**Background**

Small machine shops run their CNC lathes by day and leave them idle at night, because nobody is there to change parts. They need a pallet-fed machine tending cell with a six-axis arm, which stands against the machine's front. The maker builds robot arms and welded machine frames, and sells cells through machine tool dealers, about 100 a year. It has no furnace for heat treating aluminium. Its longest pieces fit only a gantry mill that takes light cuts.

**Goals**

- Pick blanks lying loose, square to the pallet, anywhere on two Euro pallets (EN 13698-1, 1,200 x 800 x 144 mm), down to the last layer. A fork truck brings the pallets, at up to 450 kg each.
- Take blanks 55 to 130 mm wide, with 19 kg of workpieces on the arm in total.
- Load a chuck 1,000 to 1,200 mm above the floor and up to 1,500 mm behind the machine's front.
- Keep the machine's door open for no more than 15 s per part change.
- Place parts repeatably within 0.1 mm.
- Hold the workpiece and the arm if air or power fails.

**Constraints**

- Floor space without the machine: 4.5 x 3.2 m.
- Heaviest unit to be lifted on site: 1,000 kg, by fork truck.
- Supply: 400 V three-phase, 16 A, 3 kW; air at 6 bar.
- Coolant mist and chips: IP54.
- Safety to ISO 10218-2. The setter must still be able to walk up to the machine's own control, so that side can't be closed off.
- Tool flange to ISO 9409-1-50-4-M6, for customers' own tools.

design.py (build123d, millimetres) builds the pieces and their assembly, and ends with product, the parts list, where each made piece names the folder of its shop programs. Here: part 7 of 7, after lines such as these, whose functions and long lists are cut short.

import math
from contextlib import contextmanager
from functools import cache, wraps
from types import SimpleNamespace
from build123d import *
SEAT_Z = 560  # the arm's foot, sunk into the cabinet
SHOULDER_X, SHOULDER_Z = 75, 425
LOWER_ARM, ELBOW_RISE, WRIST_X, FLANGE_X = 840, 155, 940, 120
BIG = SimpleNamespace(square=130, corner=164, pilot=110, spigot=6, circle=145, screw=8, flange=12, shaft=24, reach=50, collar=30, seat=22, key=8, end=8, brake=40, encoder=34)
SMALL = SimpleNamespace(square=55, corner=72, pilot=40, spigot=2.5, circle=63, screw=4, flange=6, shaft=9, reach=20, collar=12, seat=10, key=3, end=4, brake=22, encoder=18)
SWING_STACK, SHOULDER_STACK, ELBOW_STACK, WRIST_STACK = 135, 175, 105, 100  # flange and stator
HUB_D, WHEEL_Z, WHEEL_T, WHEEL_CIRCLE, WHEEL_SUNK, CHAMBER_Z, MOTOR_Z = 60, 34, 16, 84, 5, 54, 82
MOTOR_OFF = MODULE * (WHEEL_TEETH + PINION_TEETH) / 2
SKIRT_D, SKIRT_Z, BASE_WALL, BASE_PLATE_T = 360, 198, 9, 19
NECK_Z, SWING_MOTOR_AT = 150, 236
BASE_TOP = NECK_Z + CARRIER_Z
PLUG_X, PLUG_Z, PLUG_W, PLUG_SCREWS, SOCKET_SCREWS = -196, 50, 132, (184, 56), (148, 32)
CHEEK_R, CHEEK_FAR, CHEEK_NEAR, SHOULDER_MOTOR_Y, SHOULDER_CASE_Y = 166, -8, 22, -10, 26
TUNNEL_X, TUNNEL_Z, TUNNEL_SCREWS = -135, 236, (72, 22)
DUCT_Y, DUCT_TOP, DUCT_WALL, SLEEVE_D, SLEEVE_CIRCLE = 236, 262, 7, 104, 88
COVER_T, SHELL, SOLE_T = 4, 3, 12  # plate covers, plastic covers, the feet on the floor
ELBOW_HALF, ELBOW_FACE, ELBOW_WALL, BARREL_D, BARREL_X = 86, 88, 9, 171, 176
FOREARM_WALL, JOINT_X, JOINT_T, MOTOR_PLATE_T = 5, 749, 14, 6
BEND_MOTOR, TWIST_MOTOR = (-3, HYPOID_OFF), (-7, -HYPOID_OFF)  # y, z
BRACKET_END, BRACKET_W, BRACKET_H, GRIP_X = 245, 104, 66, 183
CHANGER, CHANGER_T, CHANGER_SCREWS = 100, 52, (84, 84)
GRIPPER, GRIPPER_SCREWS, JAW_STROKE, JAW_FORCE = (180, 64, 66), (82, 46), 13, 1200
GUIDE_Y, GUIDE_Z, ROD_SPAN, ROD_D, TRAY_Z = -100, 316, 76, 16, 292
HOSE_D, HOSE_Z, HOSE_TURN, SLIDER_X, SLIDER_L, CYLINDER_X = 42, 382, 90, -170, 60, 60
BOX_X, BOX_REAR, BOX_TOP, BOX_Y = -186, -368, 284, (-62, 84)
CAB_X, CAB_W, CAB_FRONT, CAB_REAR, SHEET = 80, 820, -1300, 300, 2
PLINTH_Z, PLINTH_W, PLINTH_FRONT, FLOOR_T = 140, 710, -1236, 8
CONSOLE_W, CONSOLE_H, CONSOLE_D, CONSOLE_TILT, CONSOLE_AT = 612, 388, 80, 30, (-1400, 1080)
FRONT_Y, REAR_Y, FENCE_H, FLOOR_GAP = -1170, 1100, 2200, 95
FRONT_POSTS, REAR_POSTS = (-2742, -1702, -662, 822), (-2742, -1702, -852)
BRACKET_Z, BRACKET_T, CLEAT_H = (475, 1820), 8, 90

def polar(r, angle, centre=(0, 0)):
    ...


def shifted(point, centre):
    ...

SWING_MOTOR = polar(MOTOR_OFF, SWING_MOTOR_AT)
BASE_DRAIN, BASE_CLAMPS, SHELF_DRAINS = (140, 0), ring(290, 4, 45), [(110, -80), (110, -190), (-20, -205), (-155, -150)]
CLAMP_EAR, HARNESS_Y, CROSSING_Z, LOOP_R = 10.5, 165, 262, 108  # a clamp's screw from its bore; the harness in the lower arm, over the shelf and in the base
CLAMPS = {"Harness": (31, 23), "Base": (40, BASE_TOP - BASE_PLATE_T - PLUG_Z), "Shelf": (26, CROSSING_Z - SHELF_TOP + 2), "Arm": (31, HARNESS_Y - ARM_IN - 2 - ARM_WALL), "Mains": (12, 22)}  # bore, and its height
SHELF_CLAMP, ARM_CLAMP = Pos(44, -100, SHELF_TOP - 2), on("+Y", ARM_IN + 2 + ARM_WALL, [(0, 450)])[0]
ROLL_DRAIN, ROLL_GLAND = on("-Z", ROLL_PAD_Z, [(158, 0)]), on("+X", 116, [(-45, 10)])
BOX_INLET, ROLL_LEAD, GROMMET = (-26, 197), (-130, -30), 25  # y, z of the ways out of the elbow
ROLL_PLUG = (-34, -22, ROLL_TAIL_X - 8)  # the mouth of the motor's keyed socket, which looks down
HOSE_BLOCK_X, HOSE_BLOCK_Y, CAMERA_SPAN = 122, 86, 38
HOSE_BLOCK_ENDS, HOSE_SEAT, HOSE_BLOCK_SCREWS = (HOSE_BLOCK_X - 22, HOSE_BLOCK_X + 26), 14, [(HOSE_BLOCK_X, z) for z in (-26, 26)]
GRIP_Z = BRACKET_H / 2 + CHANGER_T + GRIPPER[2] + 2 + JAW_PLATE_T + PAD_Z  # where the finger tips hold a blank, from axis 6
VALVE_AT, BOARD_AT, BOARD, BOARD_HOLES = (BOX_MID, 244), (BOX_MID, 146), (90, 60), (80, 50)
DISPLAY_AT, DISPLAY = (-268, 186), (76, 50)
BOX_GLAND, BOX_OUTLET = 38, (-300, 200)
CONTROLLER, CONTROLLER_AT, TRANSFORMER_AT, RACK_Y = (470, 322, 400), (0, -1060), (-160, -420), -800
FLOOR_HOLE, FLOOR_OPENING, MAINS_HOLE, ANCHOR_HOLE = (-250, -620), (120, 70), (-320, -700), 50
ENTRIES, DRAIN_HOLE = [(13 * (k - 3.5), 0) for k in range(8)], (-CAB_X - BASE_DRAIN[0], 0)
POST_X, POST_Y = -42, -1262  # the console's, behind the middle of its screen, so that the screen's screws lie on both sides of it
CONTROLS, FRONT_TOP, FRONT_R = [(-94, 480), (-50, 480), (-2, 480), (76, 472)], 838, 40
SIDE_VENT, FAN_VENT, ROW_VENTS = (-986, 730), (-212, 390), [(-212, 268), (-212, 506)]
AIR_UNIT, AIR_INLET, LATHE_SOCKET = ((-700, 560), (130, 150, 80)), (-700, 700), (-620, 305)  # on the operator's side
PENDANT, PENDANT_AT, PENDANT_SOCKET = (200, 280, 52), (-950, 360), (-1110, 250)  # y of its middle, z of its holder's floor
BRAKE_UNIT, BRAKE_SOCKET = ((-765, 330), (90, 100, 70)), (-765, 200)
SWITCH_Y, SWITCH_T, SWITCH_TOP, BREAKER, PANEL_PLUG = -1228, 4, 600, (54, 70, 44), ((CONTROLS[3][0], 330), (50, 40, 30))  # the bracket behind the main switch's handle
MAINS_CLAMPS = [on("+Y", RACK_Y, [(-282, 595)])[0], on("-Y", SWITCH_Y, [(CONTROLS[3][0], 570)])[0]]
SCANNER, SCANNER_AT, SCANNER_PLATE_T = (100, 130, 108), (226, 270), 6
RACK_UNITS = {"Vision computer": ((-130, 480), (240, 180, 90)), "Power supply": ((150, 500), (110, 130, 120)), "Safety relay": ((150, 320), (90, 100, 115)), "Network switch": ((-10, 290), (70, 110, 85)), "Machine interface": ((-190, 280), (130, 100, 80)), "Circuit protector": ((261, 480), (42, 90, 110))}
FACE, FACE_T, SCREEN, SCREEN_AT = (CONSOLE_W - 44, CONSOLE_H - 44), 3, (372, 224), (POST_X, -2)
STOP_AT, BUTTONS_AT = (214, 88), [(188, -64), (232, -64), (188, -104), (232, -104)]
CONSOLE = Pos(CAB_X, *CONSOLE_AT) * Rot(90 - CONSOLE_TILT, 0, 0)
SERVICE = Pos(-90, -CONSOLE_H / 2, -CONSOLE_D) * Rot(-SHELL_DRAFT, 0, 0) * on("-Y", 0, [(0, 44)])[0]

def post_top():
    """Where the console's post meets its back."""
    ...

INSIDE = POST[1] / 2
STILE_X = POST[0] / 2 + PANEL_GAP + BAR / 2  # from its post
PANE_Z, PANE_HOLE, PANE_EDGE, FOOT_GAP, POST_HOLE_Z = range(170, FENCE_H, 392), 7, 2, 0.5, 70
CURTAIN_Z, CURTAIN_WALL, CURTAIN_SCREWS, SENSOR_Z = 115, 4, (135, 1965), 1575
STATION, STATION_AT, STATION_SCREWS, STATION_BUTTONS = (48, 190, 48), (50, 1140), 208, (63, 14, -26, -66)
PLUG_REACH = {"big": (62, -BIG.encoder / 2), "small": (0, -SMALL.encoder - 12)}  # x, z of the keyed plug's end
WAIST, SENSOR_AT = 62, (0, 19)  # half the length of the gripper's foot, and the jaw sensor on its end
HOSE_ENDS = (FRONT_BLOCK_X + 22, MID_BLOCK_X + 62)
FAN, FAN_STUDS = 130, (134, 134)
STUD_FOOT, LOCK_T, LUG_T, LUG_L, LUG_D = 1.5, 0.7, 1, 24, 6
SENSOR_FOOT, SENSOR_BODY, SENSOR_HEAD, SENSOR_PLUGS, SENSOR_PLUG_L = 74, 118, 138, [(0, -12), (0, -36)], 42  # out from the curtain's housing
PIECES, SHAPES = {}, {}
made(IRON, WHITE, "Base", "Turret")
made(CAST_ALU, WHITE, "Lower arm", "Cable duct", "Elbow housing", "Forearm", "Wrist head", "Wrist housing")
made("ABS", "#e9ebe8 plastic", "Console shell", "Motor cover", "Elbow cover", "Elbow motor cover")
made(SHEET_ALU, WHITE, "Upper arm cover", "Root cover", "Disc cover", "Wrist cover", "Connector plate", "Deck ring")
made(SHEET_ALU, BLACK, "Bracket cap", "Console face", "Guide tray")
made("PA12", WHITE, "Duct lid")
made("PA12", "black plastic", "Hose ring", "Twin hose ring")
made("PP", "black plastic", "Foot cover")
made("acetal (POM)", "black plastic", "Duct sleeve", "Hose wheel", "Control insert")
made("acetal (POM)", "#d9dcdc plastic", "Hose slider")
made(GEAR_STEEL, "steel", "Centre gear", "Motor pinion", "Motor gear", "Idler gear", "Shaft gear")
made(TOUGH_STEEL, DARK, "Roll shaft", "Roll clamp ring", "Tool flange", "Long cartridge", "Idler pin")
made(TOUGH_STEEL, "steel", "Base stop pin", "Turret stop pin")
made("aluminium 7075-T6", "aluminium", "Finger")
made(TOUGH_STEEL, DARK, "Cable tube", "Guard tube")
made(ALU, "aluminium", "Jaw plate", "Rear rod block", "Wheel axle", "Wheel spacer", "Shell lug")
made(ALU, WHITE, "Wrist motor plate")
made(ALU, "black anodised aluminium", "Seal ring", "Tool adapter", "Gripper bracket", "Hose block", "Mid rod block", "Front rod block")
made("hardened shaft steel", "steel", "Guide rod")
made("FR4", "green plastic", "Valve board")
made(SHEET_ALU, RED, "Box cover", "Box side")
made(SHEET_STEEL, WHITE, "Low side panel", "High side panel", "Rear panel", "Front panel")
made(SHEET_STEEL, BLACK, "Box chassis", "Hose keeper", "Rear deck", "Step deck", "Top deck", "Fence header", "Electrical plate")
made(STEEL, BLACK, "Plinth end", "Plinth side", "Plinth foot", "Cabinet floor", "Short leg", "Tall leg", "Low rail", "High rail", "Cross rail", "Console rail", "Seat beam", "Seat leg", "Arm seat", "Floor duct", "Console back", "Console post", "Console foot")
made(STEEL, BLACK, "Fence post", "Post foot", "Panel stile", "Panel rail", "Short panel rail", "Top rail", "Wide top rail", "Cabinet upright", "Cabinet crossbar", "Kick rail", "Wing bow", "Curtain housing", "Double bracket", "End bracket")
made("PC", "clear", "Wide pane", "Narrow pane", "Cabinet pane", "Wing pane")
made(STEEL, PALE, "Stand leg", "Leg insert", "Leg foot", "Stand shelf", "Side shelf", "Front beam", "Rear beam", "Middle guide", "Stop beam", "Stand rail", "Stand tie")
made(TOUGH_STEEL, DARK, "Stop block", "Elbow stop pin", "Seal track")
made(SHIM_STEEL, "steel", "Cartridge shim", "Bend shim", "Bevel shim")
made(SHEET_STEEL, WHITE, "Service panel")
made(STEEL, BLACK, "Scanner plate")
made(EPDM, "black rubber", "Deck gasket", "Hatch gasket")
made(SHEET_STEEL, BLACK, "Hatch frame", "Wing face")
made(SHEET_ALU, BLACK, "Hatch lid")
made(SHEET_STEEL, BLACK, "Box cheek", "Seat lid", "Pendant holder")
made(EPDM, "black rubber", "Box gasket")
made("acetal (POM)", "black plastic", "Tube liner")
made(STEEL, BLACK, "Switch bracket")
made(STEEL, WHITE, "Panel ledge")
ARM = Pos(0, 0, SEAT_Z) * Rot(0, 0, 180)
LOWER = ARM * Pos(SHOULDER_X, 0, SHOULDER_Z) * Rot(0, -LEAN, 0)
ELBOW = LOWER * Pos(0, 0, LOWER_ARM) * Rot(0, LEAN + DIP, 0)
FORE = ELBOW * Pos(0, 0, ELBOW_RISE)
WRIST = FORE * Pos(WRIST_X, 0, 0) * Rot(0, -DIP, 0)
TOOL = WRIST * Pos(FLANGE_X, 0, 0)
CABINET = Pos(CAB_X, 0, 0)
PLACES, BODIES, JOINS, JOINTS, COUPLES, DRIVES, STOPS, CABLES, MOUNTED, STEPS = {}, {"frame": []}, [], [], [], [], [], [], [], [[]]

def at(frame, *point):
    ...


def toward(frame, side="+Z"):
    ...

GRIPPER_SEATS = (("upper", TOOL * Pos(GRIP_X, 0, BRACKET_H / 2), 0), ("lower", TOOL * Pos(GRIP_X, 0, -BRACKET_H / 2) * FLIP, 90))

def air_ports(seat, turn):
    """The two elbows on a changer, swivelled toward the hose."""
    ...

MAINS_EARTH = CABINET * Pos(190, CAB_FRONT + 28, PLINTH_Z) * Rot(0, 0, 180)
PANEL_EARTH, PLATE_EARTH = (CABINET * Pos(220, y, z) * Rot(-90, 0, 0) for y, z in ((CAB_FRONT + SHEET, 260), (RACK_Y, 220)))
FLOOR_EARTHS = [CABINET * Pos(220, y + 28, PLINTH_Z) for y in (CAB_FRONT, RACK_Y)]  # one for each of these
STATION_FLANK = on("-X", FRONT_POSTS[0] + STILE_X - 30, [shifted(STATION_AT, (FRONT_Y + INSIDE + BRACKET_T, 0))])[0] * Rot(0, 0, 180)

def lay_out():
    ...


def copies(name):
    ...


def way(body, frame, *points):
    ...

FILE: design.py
def cable(d, finish, corners, radius=None):
    """A cable along straight runs, bent at each corner."""
    radius, through = radius or 3.5 * d, []
    runs = [(b - a).normalized() for (_, a), (_, b) in zip(corners, corners[1:])]
    for (body, corner), before, after in zip(corners, [runs[0], *runs], [*runs, runs[-1]]):
        half = math.radians(before.get_angle(after)) / 2
        reach, bulge = radius * math.tan(half), radius / math.cos(half) - radius
        spots = [(corner - before * reach, before), (corner + (after - before).normalized() * bulge, (before + after).normalized()), (corner + after * reach, after)] if half > 0.02 else [(corner, after)]
        through += [[body, [round(v, 1) for v in p], [round(v, 3) for v in heading]] for p, heading in spots]
    CABLES.append({"d": d, "finish": finish, "through": through})


def strand(trunk, across_it, clock):
    """The corners of one cable of a bundle, that far from the bundle's middle."""
    runs = [(b - a).normalized() for (_, a), (_, b) in zip(trunk, trunk[1:])]
    side, corners = Vector(0, 0, across_it).rotate(Axis((0, 0, 0), runs[0]), clock), []
    for (body, corner), before, after in zip(trunk, [runs[0], *runs], [*runs, runs[-1]]):
        mitre = (before + after).normalized()
        side -= before * (side.dot(mitre) / before.dot(mitre))
        corners.append((body, corner + side))
        side -= after * side.dot(after)
    return corners


# Each lead of the harness: its diameter, and its angle round the Ethernet lead, below axis 1 and past the two motors that leave there
LEADS = {"swing": (13, 60, 0), "shoulder": (13, 120, 0), "elbow": (11, 176, 140), "roll": (9, 222, 210), "bend": (9, 264, 273), "twist": (9, 306, 336), "valves": (7, 343, 32), "air": (6, 14, 80)}


def wire_arm():
    """The harness, but for the yellow lead of axis 4. It is laid with each joint at the middle of its range.

    From the base's clamp it winds like a clock spring, and it hangs in slack bows on both sides of the lower arm's clamp:
    between any two clamps it twists by less than 180 degrees a metre.
    """
    duct, room, r, clamp = DUCT_Y + 8 + CLAMPS["Harness"][1], -36, LOOP_R, ARM_CLAMP.position.Z
    loop = [(PLUG_X + 10, 0), (-146, 0), (-76, -r), (46, -r), (r, -46), (r, 46), (46, r), (-100, r), (-100, 0), (0, 0)]
    bows = [(0, -15, 0), (0, -10, 140), (50, 0, 215), (-50, 0, 325), (0, 0, clamp - 40), (0, 0, clamp + 40), (-50, 0, 565), (46, 10, 665), (0, 23, 745), (0, 23, LOWER_ARM)]
    trunk = [*way("frame", ARM, *((*p, PLUG_Z) for p in loop)), *way("turret", ARM, (0, 0, CROSSING_Z), (-62, 38, CROSSING_Z + 2), (TUNNEL_X, 40, TUNNEL_Z + 1), (TUNNEL_X, duct, TUNNEL_Z + 1), (SHOULDER_X, duct, SHOULDER_Z)),
             *way("lower arm", LOWER, *((x, HARNESS_Y + y, z) for x, y, z in bows)), *way("elbow", ELBOW, (0, room, 0))]

    def lead(name, finish, corners, onward):
        d, first, then = LEADS[name]
        cable(d, finish, (strand(trunk, 13.5, first)[: len(loop) + 1] + strand(trunk, 10, then)[len(loop) + 1 :])[:corners] + onward, 3.1 * d)

    plug, height = PLUG_REACH["big"][0], BIG.brake + BIG.encoder / 2
    held = lambda side: [(SHELF_CLAMP.position.X + 6.5 * side, SHELF_CLAMP.position.Y + y, CROSSING_Z) for y in (30, -22)]
    x, y, z = SWING_MOTOR[0], SWING_MOTOR[1] - plug, NECK_Z + MOTOR_Z + SWING_STACK + height
    lead("swing", "black rubber", len(loop), way("turret", ARM, (-7, -12, CROSSING_Z + 8), *held(-1), (14, y - 40, 272), (x, y - 42, 310), (x, y - 42, z), (x, y, z)))
    y = SHOULDER_MOTOR_Y - SHOULDER_STACK - height
    lead("shoulder", "black rubber", len(loop), way("turret", ARM, (7, -11, CROSSING_Z + 8), *held(1), (SHOULDER_X, y, 300), (SHOULDER_X, y, SHOULDER_Z - plug)))
    y = ELBOW_FACE - MOTOR_Z - ELBOW_STACK - height
    lead("elbow", "black rubber", -1, way("elbow", ELBOW, (0, y, 0), (plug - MOTOR_OFF, y, 0)))
    plug = SMALL.brake - PLUG_REACH["small"][1] + WRIST_STACK
    (_, y, z), (socket_y, socket_z, socket_x) = ROLL_GLAND[0].position, ROLL_PLUG
    slack = [(8, *ROLL_LEAD), (100, *ROLL_LEAD), (180, -110, -84), (250, -70, -50), (215, y, z), (40, y, z)]  # hangs under the nose, so that the motor draws out with its lead on
    lead("roll", "yellow rubber", None, way("elbow", ELBOW, *slack, (socket_x, socket_y, 70), (socket_x, socket_y, ELBOW_RISE + socket_z)))
    for name, (y, z) in (("bend", BEND_MOTOR), ("twist", TWIST_MOTOR)):  # a coil in the forearm takes the twist of axis 4, and pays out 200 to reach the plugs
        coil = [(310 + 22 * k, *polar(40, math.copysign(90, z) - 60 * (10 - k))) for k in range(10)]
        lead(name, "black rubber", None, way("elbow", FORE, (-46 - z / 5, -6, z / 5.6), (20, 0, z / 5.6)) + way("forearm", FORE, (250, 0, z / 5.6), *coil, (JOINT_X - plug - 40, y, z), (JOINT_X - plug, y, z)))
    y, z = BOX_INLET
    board, valves, outlet = BOX_X - SHEET - 19, BOX_X - SHEET - 60, (BOX_OUTLET[0], BOX_Y[0] + SHEET, BOX_OUTLET[1])
    lead("valves", "grey rubber", None, way("elbow", ELBOW, (-66, y - 4, z - 4), (board - 36, y - 4, z - 4), (board - 36, y, BOARD_AT[1]), (board, y, BOARD_AT[1])))
    lead("air", "blue plastic", None, way("elbow", ELBOW, (-56, y + 4, z + 4), (DISPLAY_AT[0], y + 4, z + 4), (DISPLAY_AT[0], BOX_Y[1] - 60, z + 4)))
    cable(6, "blue plastic", way("elbow", ELBOW, (-296, BOX_Y[1] - 60, 200), (-296, -4, 200), (-296, -4, VALVE_AT[1]), (valves, -4, VALVE_AT[1])))
    for dz in (-9, -3, 3, 9):  # open and close, for each gripper
        cable(4, "blue plastic", way("elbow", ELBOW, (valves, -10, VALVE_AT[1] - dz), (outlet[0] + dz, -10, VALVE_AT[1] - dz), (outlet[0] + dz, -10, outlet[2] + 4), (outlet[0] + dz, outlet[1], outlet[2] + 4)))
    cable(6, "blue rubber", trunk + way("elbow", ELBOW, (-52, y + 4, z - 4), (outlet[0] + 8, y + 4, z - 4), (outlet[0] + 8, outlet[1], z - 4)))  # the camera's Ethernet
    cable(4, "grey rubber", way("elbow", ELBOW, (board, 16, BOARD_AT[1] + 20), (board - 16, 16, BOARD_AT[1] + 20), (board - 16, 16, VALVE_AT[1] - 25)))
    cable(5, "grey rubber", way("elbow", ELBOW, (board, 8, BOARD_AT[1] - 18), (outlet[0], 8, BOARD_AT[1] - 18), (outlet[0], -10, outlet[2] - 10), (*outlet[:2], outlet[2] - 10)))
    cable(4, "grey rubber", way("elbow", ELBOW, (board, 46, BOARD_AT[1]), (board - 14, 46, BOARD_AT[1] - 16), (DISPLAY_AT[0], 46, BOARD_AT[1] - 16), (DISPLAY_AT[0], 46, DISPLAY_AT[1] - DISPLAY[1] / 2)))

def wire_hose():
    """The free lengths of the conduit: from the valve box to the guide, and from the guide to the grippers."""
    near, far = GUIDE_Y + HOSE_TURN, GUIDE_Y - HOSE_TURN
    cable(38, "black rubber", way("elbow", ELBOW, (BOX_OUTLET[0], BOX_Y[0], BOX_OUTLET[1]), (BOX_OUTLET[0], far, BOX_OUTLET[1]), (HOSE_ENDS[1] + 116, far, 110), (HOSE_ENDS[1] + 116, far, HOSE_Z), (HOSE_ENDS[1], far, HOSE_Z)), 115)
    loop = [*way("elbow", ELBOW, (HOSE_ENDS[0], near, HOSE_Z)), *way("forearm", FORE, (530, -20, 152), (720, -50, 106), (860, -75, 104)), *way("wrist", WRIST, (62, -60, 128)),
            *way("flange", TOOL, (-6, 20, 158), (-16, 110, 112), (0, 122, 28), (50, 94, -2), (HOSE_BLOCK_ENDS[0], HOSE_BLOCK_Y, 0), (HOSE_BLOCK_ENDS[0] + HOSE_SEAT, HOSE_BLOCK_Y, 0))]
    headings = [toward(ELBOW, "+X"), *([round(v, 3) for v in (b - a).normalized()] for (_, a), (_, b) in zip(loop, loop[2:-1])), *[toward(TOOL, "+X")] * 2]
    CABLES.append({"d": 38, "finish": "black rubber", "through": [[body, list(p), heading] for (body, p), heading in zip(loop, headings)]})


def wire_tool():
    """From the hose's end: two air lines to each changer, a lead to each changer for its jaw sensors, and one to the camera."""
    tool, x, y = lambda *points: way("flange", TOOL, *points), HOSE_BLOCK_ENDS[0] + HOSE_SEAT, HOSE_BLOCK_Y
    front, out = BRACKET_END + 16, HOSE_BLOCK_ENDS[1] + 18
    for side, (_, face, turn) in zip((1, -1), GRIPPER_SEATS):
        seat = face * Rot(0, 0, turn)
        for k, port in enumerate(air_ports(seat, turn)):
            dy, dz = 3 - 8 * k, side * (6 - 3 * k)
            run = [(out - 4 * k, y + dy, dz), (out - 4 * k, y + dy, 24 * k - 80)] if turn else [(out - 10, y + dy, dz)]
            cable(4, "black plastic", tool((x, y + dy, dz), *run) + way("flange", port, (40, 0, 8.5), (13.5, 0, 8.5)), 12)
        cable(4, "black rubber", tool((x, y + 7, 2 * side), (out + 44, y + 7, 2 * side), (out + 44, y + 7, side * (BRACKET_H / 2 + 4.5)), (out + 44, CHANGER / 2, side * (BRACKET_H / 2 + 4.5))))
        for end in (1, -1):  # from each jaw sensor to the changer's feed-through
            cable(2.5, "light grey rubber", way("flange", seat * Pos(0, 0, CHANGER_T), (end * (WAIST + 8), 0, 8), (end * (WAIST + 8), 0, -5), (end * (CHANGER / 2 + 4), 0, -5)), 8)
    cable(4, "black rubber", tool((x, y, 0), (front, y, 0), (front, -BRACKET_W / 2 - 17, 0), (GRIP_X + 55, -BRACKET_W / 2 - 17, 0)))


def wire_cabinet():
    inside, top, over = lambda *points: way("frame", CABINET, *points), PLINTH_Z + CONTROLLER[2], 690
    rack = {name: (x, RACK_Y + deep / 2, z + h / 2, z - h / 2) for name, ((x, z), (_, h, deep)) in RACK_UNITS.items()}
    *switches, (x, z) = CONTROLS
    y, (tx, ty), (w, h, _), stand_off = CAB_FRONT + 28, TRANSFORMER_AT, BREAKER, CLAMPS["Mains"][1]
    poles, held = SWITCH_Y - stand_off, (MAINS_CLAMPS[0].position.X, RACK_Y + stand_off)
    cable(12, "grey rubber", inside((900, -1000, 6), (480, -1000, 6), (200, -1000, 30), (*MAINS_HOLE, 30), (*MAINS_HOLE, 260), (*held, 400), (*held, over), (x, poles, over), (x, poles, z + h / 2)))
    barrel = STUD_FOOT + LOCK_T + LUG_D / 2
    cable(4, "green rubber", inside((x + 15, poles, z - h / 2), (x + 15, poles, 400), (x + 62, y, 360), (x + 62, y, PLINTH_Z + barrel)) + way("frame", MAINS_EARTH, (LUG_L, 0, barrel)))  # earth
    cable(4, "green rubber", way("frame", FLOOR_EARTHS[0], (LUG_L, 0, barrel), (60, 0, barrel), (110, 0, 60), (110, 0, 260), (60, 0, 260)) + way("frame", PANEL_EARTH, (60, 0, barrel), (LUG_L, 0, barrel)))  # to the front panel, with slack to stand it aside
    cable(4, "green rubber", way("frame", FLOOR_EARTHS[1], (LUG_L, 0, barrel), (70, 0, barrel)) + way("frame", PLATE_EARTH, (70, 0, barrel), (LUG_L, 0, barrel)))
    cable(12, "grey rubber", inside((x + w / 2, poles, z - 20), (250, poles, z - 20), (250, poles, over + 20), (tx + 60, ty, over + 20), (tx + 60, ty, 440)))
    cable(12, "grey rubber", inside((tx, ty, 440), (tx, ty, over - 20), (tx, -960, over - 20), (tx, -960, top)))
    cable(20, "black rubber", inside((150, -960, top), (150, -960, over), (260, -560, over), (260, -330, SEAT_Z + PLUG_Z), (260, 0, SEAT_Z + PLUG_Z)) + way("frame", ARM, (PLUG_X - COVER_T - 62, 0, PLUG_Z)))
    computer, supply, relay, switch, machine, guard = rack.values()
    cable(8, "grey rubber", inside((tx - 60, ty, 440), (tx - 60, ty, 620), (*supply[:2], 620), supply[:3]))
    near = RACK_Y + 28
    cable(8, "grey rubber", inside((supply[0] + 55, near, 500), (guard[0] - 21, near, 500)))
    cable(6, "grey rubber", inside((guard[0], near, guard[3]), (guard[0], near, 300), (relay[0] + 45, near, 300)))
    cable(6, "grey rubber", inside((guard[0], near, guard[2]), (guard[0], near, 600), (computer[0], near, 600), (computer[0], near, computer[2])))
    cable(4, "grey rubber", inside((guard[0], near - 14, guard[3]), (guard[0], near - 14, 400), (switch[0] + 10, near - 14, 400), (switch[0] + 10, near - 14, switch[2])))
    cable(5, "blue rubber", inside((switch[0] - 15, switch[1], computer[3]), (switch[0] - 15, *switch[1:3])))
    cable(5, "blue rubber", inside((switch[0] + 20, *switch[1:3]), (switch[0] + 20, switch[1], 660), (switch[0] + 20, -960, 660), (switch[0] + 20, -960, top)))
    cable(6, "blue rubber", inside((switch[0], RACK_Y + 85, 290), (switch[0], -560, 290), (240, -560, 400), (240, -260, SEAT_Z + PLUG_Z + 16), (240, -24, SEAT_Z + PLUG_Z + 16)) + way("frame", ARM, (PLUG_X - COVER_T - 62, 24, PLUG_Z + 16)))
    (px, pz), (w, h, _) = PANEL_PLUG
    pins = SWITCH_Y - 16
    cable(4, "grey rubber", inside(guard[:3], (*guard[:2], 650), (px + 60, pins, 650), (px + 60, pins, pz + 12), (px + w / 2, pins, pz + 12)))  # for the fan
    cable(6, "yellow rubber", inside((relay[0] + 45, relay[1], 350), (240, relay[1], 350), (240, relay[1], 660), (100, -960, 660), (100, -960, top)))
    for k, (x, z) in enumerate([(FAN_VENT[0], FAN_VENT[1] - FAN / 2), *((x, z - 9.5) for x, z in switches)]):  # the front panel's leads hang in slack loops down to its plug
        cable(5, "grey rubber", inside((x, y, z), (x, y, 170 + 8 * k), (px + 12 - 8 * k, pins, 170 + 8 * k), (px + 12 - 8 * k, pins, pz - h / 2)))
    cable(8, "grey rubber", inside((px - 12, pins, pz + h / 2), (px - 12, pins, 385), (px - 58, pins, 420), (px - 58, pins, 600), (px - 58, -1170, 600), (px - 58, -1170, top)))
    (y, z), (_, h, deep) = AIR_UNIT
    out, wall = CAB_W / 2 + deep / 2, CAB_W / 2 - 40
    cable(8, "blue plastic", inside((out, 900, 4), (out, y, 4), (out, y, z - h / 2)))
    cable(8, "blue plastic", inside((out, y, z + h / 2), (out, *AIR_INLET), (CAB_W / 2 + 3, *AIR_INLET)))
    cable(8, "blue plastic", inside((wall, *AIR_INLET), (300, *AIR_INLET), (300, y, 480), (220, -260, SEAT_Z + PLUG_Z - 12), (220, -40, SEAT_Z + PLUG_Z - 12)) + way("frame", ARM, (PLUG_X - COVER_T - 62, 40, PLUG_Z - 12)))
    cable(12, "clear", way("frame", ARM, (*BASE_DRAIN, BASE_TOP - BASE_PLATE_T - 25)) + inside((*DRAIN_HOLE, 60)))  # drains the base's cup through the floor
    (y, z), (holder, floor), hung = PENDANT_SOCKET, PENDANT_AT, CAB_W / 2 + 32
    cable(8, "black rubber", inside((hung, holder - PENDANT[0] / 2, floor + 70), (hung, y - 20, floor + 70), (hung + 30, y - 20, 120), (hung + 30, y + 70, 120), (hung + 30, y + 70, z), (hung + 30, y, z), (CAB_W / 2 + 3, y, z)))
    cable(8, "yellow rubber", inside((wall, y, z), (CONTROLLER[0] / 2, y, z)))
    (y, z), (_, level), (_, h, _) = BRAKE_SOCKET, *BRAKE_UNIT
    cable(6, "black rubber", inside((hung + 8, y, level - h / 2), (hung + 8, y, z), (CAB_W / 2 + 3, y, z)))
    cable(6, "black rubber", inside((wall, y, z), (335, y, z), (335, -300, 480), (290, -220, SEAT_Z + PLUG_Z + 12), (290, 40, SEAT_Z + PLUG_Z + 12)) + way("frame", ARM, (PLUG_X - COVER_T - 62, -40, PLUG_Z + 12)))
    y, z = LATHE_SOCKET
    cable(9, "grey rubber", inside((machine[0], RACK_Y + 80, z), (machine[0], y, z), (wall, y, z)))
    cable(9, "grey rubber", inside((CAB_W / 2 + 3, y, z), (out + 30, y, z), (out + 30, y, 4.5), (out + 30, 900, 4.5)))  # to the lathe
    cable(6, "grey rubber", inside((machine[0] - 30, RACK_Y + 80, 280), (machine[0] - 30, -660, 280), (machine[0] - 30, -660, 660), (machine[0] - 30, -960, 660), (machine[0] - 30, -960, top)))
    cable(5, "yellow rubber", inside((*machine[:2], machine[3]), (*machine[:2], 205), (relay[0] - 35, machine[1], 205), (relay[0] - 35, machine[1], relay[3])))
    mouth = post_top()
    feeds = [(5, "blue rubber", [(switch[0] + 25, RACK_Y + 75, switch[2]), (switch[0] + 25, RACK_Y + 75, 675)], (100, 90, -40)),  # the screen's Ethernet
             (6, "grey rubber", [(guard[0], near + 55, guard[2]), (guard[0], near + 55, 675)], (120, 90, -40)),  # and its 24 V
             (5, "grey rubber", [(-20, -1120, top), (-20, -1120, 640)], (*STOP_AT, -39)), (5, "grey rubber", [(-10, -1120, top), (-10, -1120, 640)], (*BUTTONS_AT[0], -40))]
    for k, (d, finish, start, (x, y, z)) in enumerate(feeds):
        post = (POST_X - 12 + 8 * k, POST_Y)
        cable(d, finish, inside(*start, (*post, 740), (*post, mouth + 34)) + way("frame", CONSOLE, (x, 150, -66), (x, y, -66), (x, y, z)), 3.1 * d)
    for a, b in ((0, 1), (1, 3), (3, 2)):
        cable(3, "grey rubber", way("frame", CONSOLE, (*BUTTONS_AT[a], -40), (*BUTTONS_AT[a], -56), (*BUTTONS_AT[b], -56), (*BUTTONS_AT[b], -40)))
    x, y = BUTTONS_AT[2]
    cable(3, "grey rubber", way("frame", CONSOLE, (x - 9.5, y, -30), (SCREEN_AT[0] + SCREEN[0] / 2 + 12, y, -30)))  # the buttons' return
    cable(4, "grey rubber", way("frame", CONSOLE, (SERVICE.position.X, 40 - CONSOLE_H / 2, SERVICE.position.Z), (SERVICE.position.X, SCREEN_AT[1] - SCREEN[1] / 2 - 12, SERVICE.position.Z)))


def wire_fence():
    floor, duct_x = lambda *points: way("frame", Location(), *points), CAB_X - PLINTH_W / 2 - 60
    (x, z), (_, h, deep) = RACK_UNITS["Safety relay"]

    def out(k, onward=-1150):
        terminal, entry = (x - 35 + 10 * k, RACK_Y + deep - 15), shifted(ENTRIES[k], FLOOR_HOLE)
        return way("frame", CABINET, (*terminal, z - h / 2), (*terminal, 180), (*entry, 180), (*entry, 70), (entry[0], onward, 70))

    first, last, front, rear = FRONT_POSTS[0], FRONT_POSTS[-1], FRONT_Y + INSIDE + BRACKET_T + 24, REAR_Y - INSIDE - BRACKET_T - 24
    curtain, foot, rail = first + STILE_X, CURTAIN_SCREWS[0] + 15, FLOOR_GAP + 14
    cable(5, "black rubber", out(0) + floor((-300, -1150, 70), (-560, front + 20, rail), (first + 100, front + 20, rail), (first, front + 20, POST_HOLE_Z), (first, FRONT_Y, POST_HOLE_Z), (first, FRONT_Y, FENCE_H - 2)), 16)
    cable(5, "black rubber", out(1) + floor((-300, -1150, 62), (-560, front - 10, rail - 6), (curtain + 100, front - 10, rail - 6), (curtain, front, rail - 24), (curtain, front, foot)), 16)
    cable(5, "black rubber", out(2) + floor((duct_x, -1150, 40), (duct_x, 1250, 6), (-600, 1250, 3), (-700, rear, 3), (REAR_POSTS[-1], rear + 10, rail - 6), (curtain + 100, rear + 10, rail - 6), (curtain, rear, rail - 24), (curtain, rear, foot)), 16)
    cable(5, "black rubber", out(3) + floor((500, -1150, 70), (560, front + 20, rail), (last - 100, front + 20, rail), (last, front + 20, POST_HOLE_Z), (last, FRONT_Y, POST_HOLE_Z), (last, FRONT_Y, FENCE_H - 2)), 16)
    box = at(STATION_FLANK, 0, STATION_BUTTONS[-1] - 9.5, 20)
    cable(5, "black rubber", out(4) + floor((-300, -1140, 54), (-560, box[1] + 10, rail - 14), (curtain + 100, box[1] + 10, rail - 14), (*box[:2], rail - 14), box), 16)
    for upper, lower in zip(STATION_BUTTONS, STATION_BUTTONS[1:]):  # its cores go on from one contact block to the next
        cable(4, "grey rubber", way("frame", STATION_FLANK, (0, lower + 9.5, 20), (0, upper - 9.5, 20)))
    plug = (CAB_W / 2 + 40, SCANNER_AT[0])
    cable(5, "yellow rubber", out(5, -400) + way("frame", CABINET, (280, 60, 60), (plug[0], 60, 60), (*plug, 60), (*plug, SCANNER_AT[1] - SCANNER[1] / 2)))
    runs = (floor((-300, -1136, 46), (-560, front + 34, rail - 20)), floor((duct_x + 12, -1140, 30), (duct_x + 12, 1262, 6), (-606, 1262, 3), (-712, rear - 34, 3), (REAR_POSTS[-1], rear - 34, rail - 20)))
    for k, (y, side, run) in enumerate(zip((front, rear), (1, -1), runs)):  # each radar's own lead, down the flank of its curtain's housing
        flank, plug_y, plug_z = (curtain + 32.5, y - 6 * side), y + 46 * side, SENSOR_Z + side * SENSOR_PLUGS[k == 0][1]
        tip, past = curtain + 26 + SENSOR_HEAD + SENSOR_PLUG_L, plug_y - 42 * side
        bow = [(*flank, SENSOR_Z - 70), (curtain + 60, past, SENSOR_Z - 14), (tip + 22, past, plug_z), (tip + 22, plug_y, plug_z), (tip, plug_y, plug_z)]
        cable(5, "#2fa84f rubber", out(6 + k, -1136) + run + floor((curtain + 100, y + 34 * side, rail - 20), (*flank, rail - 20), *bow), 16)


def wire_up():
    wire_arm()
    wire_hose()
    wire_tool()
    wire_cabinet()
    wire_fence()


# ================================================================ at work
def pose(*angles):
    return dict(zip(("swing", "shoulder", "elbow", "roll", "bend", "twist"), angles))


def jaws(label, opening):
    return {f"{label} jaw {k}": opening for k in (1, 2)}


OVER_BLANK, AT_BLANK = pose(11.2, 51.4, -21.8, -80.3, -54.4, 29.9), pose(11.17, 60.79, -23.9, -79.71, -55.64, 22.71)
SHOW = [
    {"move": pose(20, 12, -12, 0, 0, 90), "seconds": 0.8},  # the camera looks down at the pallet
    {"move": {**OVER_BLANK, **jaws("lower", JAW_STROKE)}, "seconds": 1.2},
    {"move": AT_BLANK, "seconds": 0.4},
    {"move": jaws("lower", 3.8), "seconds": 0.2},  # grips a blank
    {"move": OVER_BLANK, "seconds": 0.4},
    {"move": pose(-20, 0, -10, 0, 10, -90), "seconds": 0.8},
    {"move": {**pose(-97, 0, -10, 0, 10, -90), **jaws("upper", JAW_STROKE)}, "seconds": 0.8},
    {"move": pose(-97, 35, -23, 0, -12, -90), "seconds": 0.6},  # reaches into the lathe
    {"move": jaws("upper", 3.8), "seconds": 0.2},  # takes the finished part
    {"move": {"twist": 90}, "seconds": 0.5},
    {"move": jaws("lower", JAW_STROKE), "seconds": 0.2},  # leaves the blank in the chuck
    {"move": pose(-97, 0, 0, 0, 0, 180), "seconds": 0.6},
    {"move": {**pose(0, 0, 0, 0, 0, 0), **jaws("upper", 0), **jaws("lower", 0)}, "seconds": 0.9},
]


if __name__ == "__main__":
    lay_out()
    wire_up()
    assembly = Compound(children=[
        *copies("Base"),  # Base
        *copies("Turret"),  # Turret
        *copies("Lower arm"),  # Lower arm
        *copies("Cable duct"),  # Cable duct
        *copies("Elbow housing"),  # Elbow housing
        *copies("Forearm"),  # Forearm
        *copies("Wrist head"),  # Wrist head
        *copies("Wrist housing"),  # Wrist housing
        *copies("Console shell"),  # Console shell
        *copies("Motor cover"),  # Motor cover
        *copies("Elbow cover"),  # Elbow cover
        *copies("Elbow motor cover"),  # Elbow motor cover
        *copies("Upper arm cover"),  # Upper arm cover
        *copies("Root cover"),  # Root cover
        *copies("Disc cover"),  # Disc cover
        *copies("Wrist cover"),  # Wrist cover
        *copies("Connector plate"),  # Connector plate
        *copies("Deck ring"),  # Deck ring
        *copies("Bracket cap"),  # Bracket cap
        *copies("Console face"),  # Console face
        *copies("Guide tray"),  # Guide tray
        *copies("Duct lid"),  # Duct lid
        *copies("Hose ring"),  # Hose ring
        *copies("Twin hose ring"),  # Twin hose ring
        *copies("Foot cover"),  # Foot cover
        *copies("Duct sleeve"),  # Duct sleeve
        *copies("Hose wheel"),  # Hose wheel
        *copies("Control insert"),  # Control insert
        *copies("Hose slider"),  # Hose slider
        *copies("Centre gear"),  # Centre gear
        *copies("Motor pinion"),  # Motor pinion
        *copies("Motor gear"),  # Motor gear
        *copies("Idler gear"),  # Idler gear
        *copies("Shaft gear"),  # Shaft gear
        *copies("Roll shaft"),  # Roll shaft
        *copies("Roll clamp ring"),  # Roll clamp ring
        *copies("Tool flange"),  # Tool flange
        *copies("Long cartridge"),  # Long cartridge
        *copies("Idler pin"),  # Idler pin
        *copies("Base stop pin"),  # Base stop pin
        *copies("Turret stop pin"),  # Turret stop pin
        *copies("Finger"),  # Finger
        *copies("Cable tube"),  # Cable tube
        *copies("Jaw plate"),  # Jaw plate
        *copies("Rear rod block"),  # Rear rod block
        *copies("Wheel axle"),  # Wheel axle
        *copies("Wheel spacer"),  # Wheel spacer
        *copies("Shell lug"),  # Shell lug
        *copies("Wrist motor plate"),  # Wrist motor plate
        *copies("Seal ring"),  # Seal ring
        *copies("Tool adapter"),  # Tool adapter
        *copies("Gripper bracket"),  # Gripper bracket
        *copies("Hose block"),  # Hose block
        *copies("Mid rod block"),  # Mid rod block
        *copies("Front rod block"),  # Front rod block
        *copies("Guide rod"),  # Guide rod
        *copies("Valve board"),  # Valve board
        *copies("Box cover"),  # Box cover
        *copies("Box side"),  # Box side
        *copies("Low side panel"),  # Low side panel
        *copies("High side panel"),  # High side panel
        *copies("Rear panel"),  # Rear panel
        *copies("Front panel"),  # Front panel
        *copies("Box chassis"),  # Box chassis
        *copies("Hose keeper"),  # Hose keeper
        *copies("Rear deck"),  # Rear deck
        *copies("Step deck"),  # Step deck
        *copies("Top deck"),  # Top deck
        *copies("Fence header"),  # Fence header
        *copies("Electrical plate"),  # Electrical plate
        *copies("Plinth end"),  # Plinth end
        *copies("Plinth side"),  # Plinth side
        *copies("Plinth foot"),  # Plinth foot
        *copies("Cabinet floor"),  # Cabinet floor
        *copies("Short leg"),  # Short leg
        *copies("Tall leg"),  # Tall leg
        *copies("Low rail"),  # Low rail
        *copies("High rail"),  # High rail
        *copies("Cross rail"),  # Cross rail
        *copies("Console rail"),  # Console rail
        *copies("Seat beam"),  # Seat beam
        *copies("Seat leg"),  # Seat leg
        *copies("Arm seat"),  # Arm seat
        *copies("Floor duct"),  # Floor duct
        *copies("Console back"),  # Console back
        *copies("Console post"),  # Console post
        *copies("Console foot"),  # Console foot
        *copies("Fence post"),  # Fence post
        *copies("Post foot"),  # Post foot
        *copies("Panel stile"),  # Panel stile
        *copies("Panel rail"),  # Panel rail
        *copies("Short panel rail"),  # Short panel rail
        *copies("Top rail"),  # Top rail
        *copies("Wide top rail"),  # Wide top rail
        *copies("Cabinet upright"),  # Cabinet upright
        *copies("Cabinet crossbar"),  # Cabinet crossbar
        *copies("Kick rail"),  # Kick rail
        *copies("Wing bow"),  # Wing bow
        *copies("Curtain housing"),  # Curtain housing
        *copies("Double bracket"),  # Double bracket
        *copies("End bracket"),  # End bracket
        *copies("Wide pane"),  # Wide pane
        *copies("Narrow pane"),  # Narrow pane
        *copies("Cabinet pane"),  # Cabinet pane
        *copies("Wing pane"),  # Wing pane
        *copies("Stand leg"),  # Stand leg
        *copies("Leg insert"),  # Leg insert
        *copies("Leg foot"),  # Leg foot
        *copies("Stand shelf"),  # Stand shelf
        *copies("Side shelf"),  # Side shelf
        *copies("Front beam"),  # Front beam
        *copies("Rear beam"),  # Rear beam
        *copies("Middle guide"),  # Middle guide
        *copies("Stop beam"),  # Stop beam
        *copies("Stand rail"),  # Stand rail
        *copies("Stand tie"),  # Stand tie
        *copies("Stop block"),  # Stop block
        *copies("Elbow stop pin"),  # Elbow stop pin
        *copies("Seal track"),  # Seal track
        *copies("Cartridge shim"),  # Cartridge shim
        *copies("Bend shim"),  # Bend shim
        *copies("Bevel shim"),  # Bevel shim
        *copies("Guard tube"),  # Guard tube
        *copies("Service panel"),  # Service panel
        *copies("Scanner plate"),  # Scanner plate
        *copies("Deck gasket"),  # Deck gasket
        *copies("Hatch gasket"),  # Hatch gasket
        *copies("Hatch frame"),  # Hatch frame
        *copies("Wing face"),  # Wing face
        *copies("Hatch lid"),  # Hatch lid
        *copies("Box cheek"),  # Box cheek
        *copies("Seat lid"),  # Seat lid
        *copies("Pendant holder"),  # Pendant holder
        *copies("Box gasket"),  # Box gasket
        *copies("Tube liner"),  # Tube liner
        *copies("Switch bracket"),  # Switch bracket
        *copies("Panel ledge"),  # Panel ledge
        *copies("Rivet nut M8"),  # Rivet nut M8
        *copies("Anchor M16"),  # Anchor M16
        *copies("Floor cap"),  # Floor cap
        *copies("Rivet nut M6"),  # Rivet nut M6
        *copies("Screw M6x16"),  # Screw M6x16
        *copies("Robot controller"),  # Robot controller
        *copies("Screw M8x12"),  # Screw M8x12
        *copies("Transformer"),  # Transformer
        *copies("Cable entry"),  # Cable entry
        *copies("Earth stud"),  # Earth stud
        *copies("Lock washer 6"),  # Lock washer 6
        *copies("Earth lug"),  # Earth lug
        *copies("Nut M6"),  # Nut M6
        *copies("Gland"),  # Gland
        *copies("Rivet nut M5"),  # Rivet nut M5
        *copies("Vision computer"),  # Vision computer
        *copies("Screw M5x12"),  # Screw M5x12
        *copies("Power supply"),  # Power supply
        *copies("Safety relay"),  # Safety relay
        *copies("Network switch"),  # Network switch
        *copies("Machine interface"),  # Machine interface
        *copies("Circuit protector"),  # Circuit protector
        *copies("Mains clamp"),  # Mains clamp
        *copies("Button screw M6x14"),  # Button screw M6x14
        *copies("Circuit breaker"),  # Circuit breaker
        *copies("Panel plug"),  # Panel plug
        *copies("Button screw M4x8"),  # Button screw M4x8
        *copies("Button screw M6x8"),  # Button screw M6x8
        *copies("Dowel 12x28"),  # Dowel 12x28
        *copies("Oil plug"),  # Oil plug
        *copies("Grease plug"),  # Grease plug
        *copies("Drain nipple"),  # Drain nipple
        *copies("Base clamp"),  # Base clamp
        *copies("Button screw M6x10"),  # Button screw M6x10
        *copies("Base socket"),  # Base socket
        *copies("Washer M16"),  # Washer M16
        *copies("Bolt M16x55"),  # Bolt M16x55
        *copies("Lock washer 5"),  # Lock washer 5
        *copies("Button screw M5x10"),  # Button screw M5x10
        *copies("Seam strip 117"),  # Seam strip 117
        *copies("Seam strip 277"),  # Seam strip 277
        *copies("Button screw M5x16"),  # Button screw M5x16
        *copies("Grease nipple"),  # Grease nipple
        *copies("Lip seal 50x65"),  # Lip seal 50x65
        *copies("Bearing 6812 inner ring"),  # Bearing 6812 inner ring
        *copies("Bearing 6812 outer ring"),  # Bearing 6812 outer ring
        *copies("Swing reducer case"),  # Swing reducer case
        *copies("Swing reducer carrier"),  # Swing reducer carrier
        *copies("Swing reducer input"),  # Swing reducer input
        *copies("Swing main bearing"),  # Swing main bearing
        *copies("Swing reducer seal"),  # Swing reducer seal
        *copies("Swing reducer O-ring"),  # Swing reducer O-ring
        *copies("Swing tube O-ring"),  # Swing tube O-ring
        *copies("Swing outlet O-ring"),  # Swing outlet O-ring
        *copies("Screw M5x16"),  # Screw M5x16
        *copies("Screw M8x35"),  # Screw M8x35
        *copies("Swing stator"),  # Swing stator
        *copies("Swing rotor"),  # Swing rotor
        *copies("Swing brake"),  # Swing brake
        *copies("Swing encoder"),  # Swing encoder
        *copies("Swing motor O-ring"),  # Swing motor O-ring
        *copies("Washer 8x32"),  # Washer 8x32
        *copies("Screw M8x20"),  # Screw M8x20
        *copies("Screw M8x22"),  # Screw M8x22
        *copies("Screw M8x25"),  # Screw M8x25
        *copies("Shelf clamp"),  # Shelf clamp
        *copies("Shoulder buffer"),  # Shoulder buffer
        *copies("Rear buffer"),  # Rear buffer
        *copies("Shoulder reducer case"),  # Shoulder reducer case
        *copies("Shoulder reducer carrier"),  # Shoulder reducer carrier
        *copies("Shoulder reducer input"),  # Shoulder reducer input
        *copies("Shoulder main bearing"),  # Shoulder main bearing
        *copies("Shoulder reducer seal"),  # Shoulder reducer seal
        *copies("Shoulder reducer O-ring"),  # Shoulder reducer O-ring
        *copies("Shoulder outlet O-ring"),  # Shoulder outlet O-ring
        *copies("Shoulder stator"),  # Shoulder stator
        *copies("Shoulder rotor"),  # Shoulder rotor
        *copies("Shoulder brake"),  # Shoulder brake
        *copies("Shoulder encoder"),  # Shoulder encoder
        *copies("Shoulder motor O-ring"),  # Shoulder motor O-ring
        *copies("Cover seal"),  # Cover seal
        *copies("Screw M12x35"),  # Screw M12x35
        *copies("Elbow buffer"),  # Elbow buffer
        *copies("Arm clamp"),  # Arm clamp
        *copies("Button screw M6x16"),  # Button screw M6x16
        *copies("Screw M10x60"),  # Screw M10x60
        *copies("Screw M12x60"),  # Screw M12x60
        *copies("Screw M5x20"),  # Screw M5x20
        *copies("Screw M6x18"),  # Screw M6x18
        *copies("Harness clamp"),  # Harness clamp
        *copies("Screw M10x30"),  # Screw M10x30
        *copies("Gland nut"),  # Gland nut
        *copies("Elbow reducer case"),  # Elbow reducer case
        *copies("Elbow reducer carrier"),  # Elbow reducer carrier
        *copies("Elbow reducer input"),  # Elbow reducer input
        *copies("Elbow main bearing"),  # Elbow main bearing
        *copies("Elbow reducer seal"),  # Elbow reducer seal
        *copies("Elbow reducer O-ring"),  # Elbow reducer O-ring
        *copies("Elbow tube O-ring"),  # Elbow tube O-ring
        *copies("Elbow outlet O-ring"),  # Elbow outlet O-ring
        *copies("Elbow stator"),  # Elbow stator
        *copies("Elbow rotor"),  # Elbow rotor
        *copies("Elbow brake"),  # Elbow brake
        *copies("Elbow encoder"),  # Elbow encoder
        *copies("Elbow motor O-ring"),  # Elbow motor O-ring
        *copies("Roll stator"),  # Roll stator
        *copies("Roll rotor"),  # Roll rotor
        *copies("Roll brake"),  # Roll brake
        *copies("Roll encoder"),  # Roll encoder
        *copies("Roll motor seal"),  # Roll motor seal
        *copies("Roll motor O-ring"),  # Roll motor O-ring
        *copies("Wave generator"),  # Wave generator
        *copies("Generator nut"),  # Generator nut
        *copies("Circular spline"),  # Circular spline
        *copies("Screw M5x30"),  # Screw M5x30
        *copies("Flexspline"),  # Flexspline
        *copies("Roll bearing inner ring"),  # Roll bearing inner ring
        *copies("Roll bearing outer ring"),  # Roll bearing outer ring
        *copies("Screw M5x25"),  # Screw M5x25
        *copies("Lip seal 110x130"),  # Lip seal 110x130
        *copies("Screw M5x40"),  # Screw M5x40
        *copies("Screw M6x25"),  # Screw M6x25
        *copies("Cover grommet"),  # Cover grommet
        *copies("Screw M10x35"),  # Screw M10x35
        *copies("Button screw M8x10"),  # Button screw M8x10
        *copies("Screw M6x70"),  # Screw M6x70
        *copies("Bend bearing inner ring"),  # Bend bearing inner ring
        *copies("Bend bearing outer ring"),  # Bend bearing outer ring
        *copies("Screw M5x18"),  # Screw M5x18
        *copies("Lip seal 80x90"),  # Lip seal 80x90
        *copies("Bevel pinion shaft"),  # Bevel pinion shaft
        *copies("Shim 15"),  # Shim 15
        *copies("Shim 20"),  # Shim 20
        *copies("Bearing 6002 inner ring"),  # Bearing 6002 inner ring
        *copies("Bearing 6002 outer ring"),  # Bearing 6002 outer ring
        *copies("Bearing 6004 inner ring"),  # Bearing 6004 inner ring
        *copies("Bearing 6004 outer ring"),  # Bearing 6004 outer ring
        *copies("Washer 6x25"),  # Washer 6x25
        *copies("Button screw M6x12"),  # Button screw M6x12
        *copies("Key 5x40"),  # Key 5x40
        *copies("Bevel gear"),  # Bevel gear
        *copies("Lip seal 62x75"),  # Lip seal 62x75
        *copies("Twist bearing inner ring"),  # Twist bearing inner ring
        *copies("Twist bearing outer ring"),  # Twist bearing outer ring
        *copies("Screw M4x18"),  # Screw M4x18
        *copies("Wrist cover O-ring"),  # Wrist cover O-ring
        *copies("Screw M4x12"),  # Screw M4x12
        *copies("Bend ring gear"),  # Bend ring gear
        *copies("Twist ring gear"),  # Twist ring gear
        *copies("Pinion bearing"),  # Pinion bearing
        *copies("Pinion bearing washer"),  # Pinion bearing washer
        *copies("Bend hypoid pinion"),  # Bend hypoid pinion
        *copies("Key 5x10"),  # Key 5x10
        *copies("Screw M4x14"),  # Screw M4x14
        *copies("Shaft nut"),  # Shaft nut
        *copies("Bearing 688 inner ring"),  # Bearing 688 inner ring
        *copies("Bearing 688 outer ring"),  # Bearing 688 outer ring
        *copies("Washer 5x10"),  # Washer 5x10
        *copies("Button screw M5x45"),  # Button screw M5x45
        *copies("Twist hypoid pinion"),  # Twist hypoid pinion
        *copies("Disc cover O-ring"),  # Disc cover O-ring
        *copies("Dowel 6x24"),  # Dowel 6x24
        *copies("Diamond pin 6x24"),  # Diamond pin 6x24
        *copies("Countersunk screw M4x16"),  # Countersunk screw M4x16
        *copies("Wrist stator"),  # Wrist stator
        *copies("Wrist rotor"),  # Wrist rotor
        *copies("Wrist brake"),  # Wrist brake
        *copies("Wrist encoder"),  # Wrist encoder
        *copies("Wrist motor O-ring"),  # Wrist motor O-ring
        *copies("Washer 4x14"),  # Washer 4x14
        *copies("Button screw M4x10"),  # Button screw M4x10
        *copies("Washer M4"),  # Washer M4
        *copies("Screw M6x30"),  # Screw M6x30
        *copies("Dowel 6x12"),  # Dowel 6x12
        *copies("Dowel 5x16"),  # Dowel 5x16
        *copies("Diamond pin 5x16"),  # Diamond pin 5x16
        *copies("Screw M6x20"),  # Screw M6x20
        *copies("Dowel 4x12"),  # Dowel 4x12
        *copies("Diamond pin 4x12"),  # Diamond pin 4x12
        *copies("Camera"),  # Camera
        *copies("Screw M4x20"),  # Screw M4x20
        *copies("Changer"),  # Changer
        *copies("Changer plate"),  # Changer plate
        *copies("Changer lever"),  # Changer lever
        *copies("Air fitting"),  # Air fitting
        *copies("Gripper body"),  # Gripper body
        *copies("Base jaw"),  # Base jaw
        *copies("Jaw sensor"),  # Jaw sensor
        *copies("Screw M3x8"),  # Screw M3x8
        *copies("Gripper pad"),  # Gripper pad
        *copies("Screw M6x35"),  # Screw M6x35
        *copies("Rivet nut M4"),  # Rivet nut M4
        *copies("Rivet nut M3"),  # Rivet nut M3
        *copies("Box grommet"),  # Box grommet
        *copies("Valve block"),  # Valve block
        *copies("Gland plug"),  # Gland plug
        *copies("Board spacer"),  # Board spacer
        *copies("Screw M3x6"),  # Screw M3x6
        *copies("Box seal"),  # Box seal
        *copies("Regulator"),  # Regulator
        *copies("Regulator display"),  # Regulator display
        *copies("Hose fitting"),  # Hose fitting
        *copies("Fitting nut"),  # Fitting nut
        *copies("Button screw M4x12"),  # Button screw M4x12
        *copies("Gas spring barrel"),  # Gas spring barrel
        *copies("Gas spring rod"),  # Gas spring rod
        *copies("Screw M8x30"),  # Screw M8x30
        *copies("Hose grip"),  # Hose grip
        *copies("Hose"),  # Hose
        *copies("Screw M8x100"),  # Screw M8x100
        *copies("Screw M8x16"),  # Screw M8x16
        *copies("Handle"),  # Handle
        *copies("Seam strip 815"),  # Seam strip 815
        *copies("Touch screen"),  # Touch screen
        *copies("Service socket"),  # Service socket
        *copies("Ring nut"),  # Ring nut
        *copies("Square stop plate"),  # Square stop plate
        *copies("Stop button"),  # Stop button
        *copies("Green button"),  # Green button
        *copies("Red button"),  # Red button
        *copies("Black button"),  # Black button
        *copies("Blue button"),  # Blue button
        *copies("Button screw M5x8"),  # Button screw M5x8
        *copies("Round filter mat"),  # Round filter mat
        *copies("Air unit"),  # Air unit
        *copies("Air bulkhead"),  # Air bulkhead
        *copies("Lathe socket"),  # Lathe socket
        *copies("Pendant socket"),  # Pendant socket
        *copies("Brake socket"),  # Brake socket
        *copies("Brake release"),  # Brake release
        *copies("Teach pendant"),  # Teach pendant
        *copies("Button screw M5x14"),  # Button screw M5x14
        *copies("Scanner"),  # Scanner
        *copies("Scanner hood"),  # Scanner hood
        *copies("Front seal"),  # Front seal
        *copies("Fan stud"),  # Fan stud
        *copies("Filter fan"),  # Filter fan
        *copies("Filter mat"),  # Filter mat
        *copies("Mode switch"),  # Mode switch
        *copies("Round stop plate"),  # Round stop plate
        *copies("Main switch"),  # Main switch
        *copies("Anchor M10"),  # Anchor M10
        *copies("Pallet"),  # Pallet
        *copies("Layer pad"),  # Layer pad
        *copies("Workpiece"),  # Workpiece
        *copies("Tower foot"),  # Tower foot
        *copies("Blue tier"),  # Blue tier
        *copies("Green tier"),  # Green tier
        *copies("Orange tier"),  # Orange tier
        *copies("Red tier"),  # Red tier
        *copies("Grommet 16"),  # Grommet 16
        *copies("Post cap"),  # Post cap
        *copies("Beacon foot"),  # Beacon foot
        *copies("Beacon"),  # Beacon
        *copies("Pane screw"),  # Pane screw
        *copies("Button screw M5x20"),  # Button screw M5x20
        *copies("Button screw M5x25"),  # Button screw M5x25
        *copies("Light curtain"),  # Light curtain
        *copies("Sensor arm"),  # Sensor arm
        *copies("Sensor"),  # Sensor
        *copies("Sensor plug"),  # Sensor plug
        *copies("Station"),  # Station
    ])

    product = {
        "name": "Pallet-fed CNC machine tending cell with a six-axis arm",
        "yearly": 100,

        "pieces": PIECES,
        "bodies": BODIES,
        "joins": JOINS,
        "joints": JOINTS,
        "stops": STOPS,
        "couples": COUPLES,
        "drives": DRIVES,
        # The heaviest workpiece, between the lower fingers; the two grippers share this load. The tool itself weighs 10 kg more.
        "tools": [{"on": "Tool flange-1", "at": at(TOOL, GRIP_X, 0, -GRIP_Z), "payload_kg": 19}],
        # Mains, 400 V three-phase with earth, 16 A: gland in the floor, two clamps, main switch with circuit breaker on its fixed bracket, fused transformer; earth to its stud in the frame,
        #   and from there to the front panel and the electrical plate.
        # 200 V, 14 A from the transformer: the controller's six-axis amplifier, through its two contactors.
        #   One hybrid cable to each motor, plugged into its end cap, carries its three phases and earth, its brake and its encoder:
        #   axes 1 and 2, 2.5 mm2 for 40 A peak; axis 3, 1.5 mm2 for 25 A; axes 4 to 6, 0.5 mm2 for 9 A; all through the base socket.
        # 24 V, 6 A from the controller: six brake outputs, the machine interface, the valve board (0.5 A) and, through the hose, camera and jaw sensors.
        #   The board's lead has twelve cores: supply, four valve commands, four jaw signals (open and gripped, for each gripper), and the regulator's
        #   set point and actual value. The encoders keep their count on 6 V of batteries.
        # 24 V, 20 A from the power supply, through the circuit protector, a channel each: vision computer (takes 5 A, set to 8), touch screen (1.7 A, set to 4),
        #   safety relay with its sensors, tower and beacon (1.4 A, set to 4), network switch (2 A), fan (2 A); three channels are spare.
        # Stop circuit, two channels: the four stop buttons, the light curtain, the two radar sensors, the scanner and the lathe's stop open the contactors,
        #   and the brakes fall in. Each radar has its own lead to the safety relay, for its supply and its two outputs. The blue button at the loading opening
        #   resets the circuit, but only while both radars see the bay empty.
        # Teach pendant, on the controller's 24 V and its safety board: with the mode key at manual, its enabling switch, held in its middle position,
        #   stands in for curtain, radars and scanner, and the tool moves at 250 mm a second at most.
        # Brake release: with the drives off, its own battery lifts one brake at a time, through the base socket, for as long as its button is held.
        # The front panel's controls and fan hang on one 24 V plug; no mains goes to the panel.
        # Lathe, through the machine interface and its socket: door and chuck commands and cycle start out; door open, chuck clamped, spindle stopped
        #   and cycle ended in; the emergency stop both ways.
        # Ethernet: camera, hose, harness, base socket, switch, vision computer; controller and touch screen each have a lead to the switch.
        # Air, 6 bar: dump valve and filter outside the cabinet, bulkhead, base socket, regulator, two valves, hose, two lines to each gripper, whose own valve keeps the grip
        "cables": CABLES,
        "order": STEPS[0],
        "show": SHOW,
        "carries": [{"on": [f"Pallet-{k}"], "newtons": 5000} for k in (1, 2)],  # a pallet of blanks, estimated
        "stands": False,
        "mounted": MOUNTED,
        # The mass is an estimate: arm 250, cabinet 500, fence 250, stand 100 kg. Joints of the arm without an O-ring get flange sealant, and the cabinet's panels a bead of it
        "spec": {"grams": 1100000, "volts": 400, "watts": 3000, "ip": 54, "mates": [["Tool flange-1", "PCD 50"], ["Console back-1", "VESA 100"]]},
    }
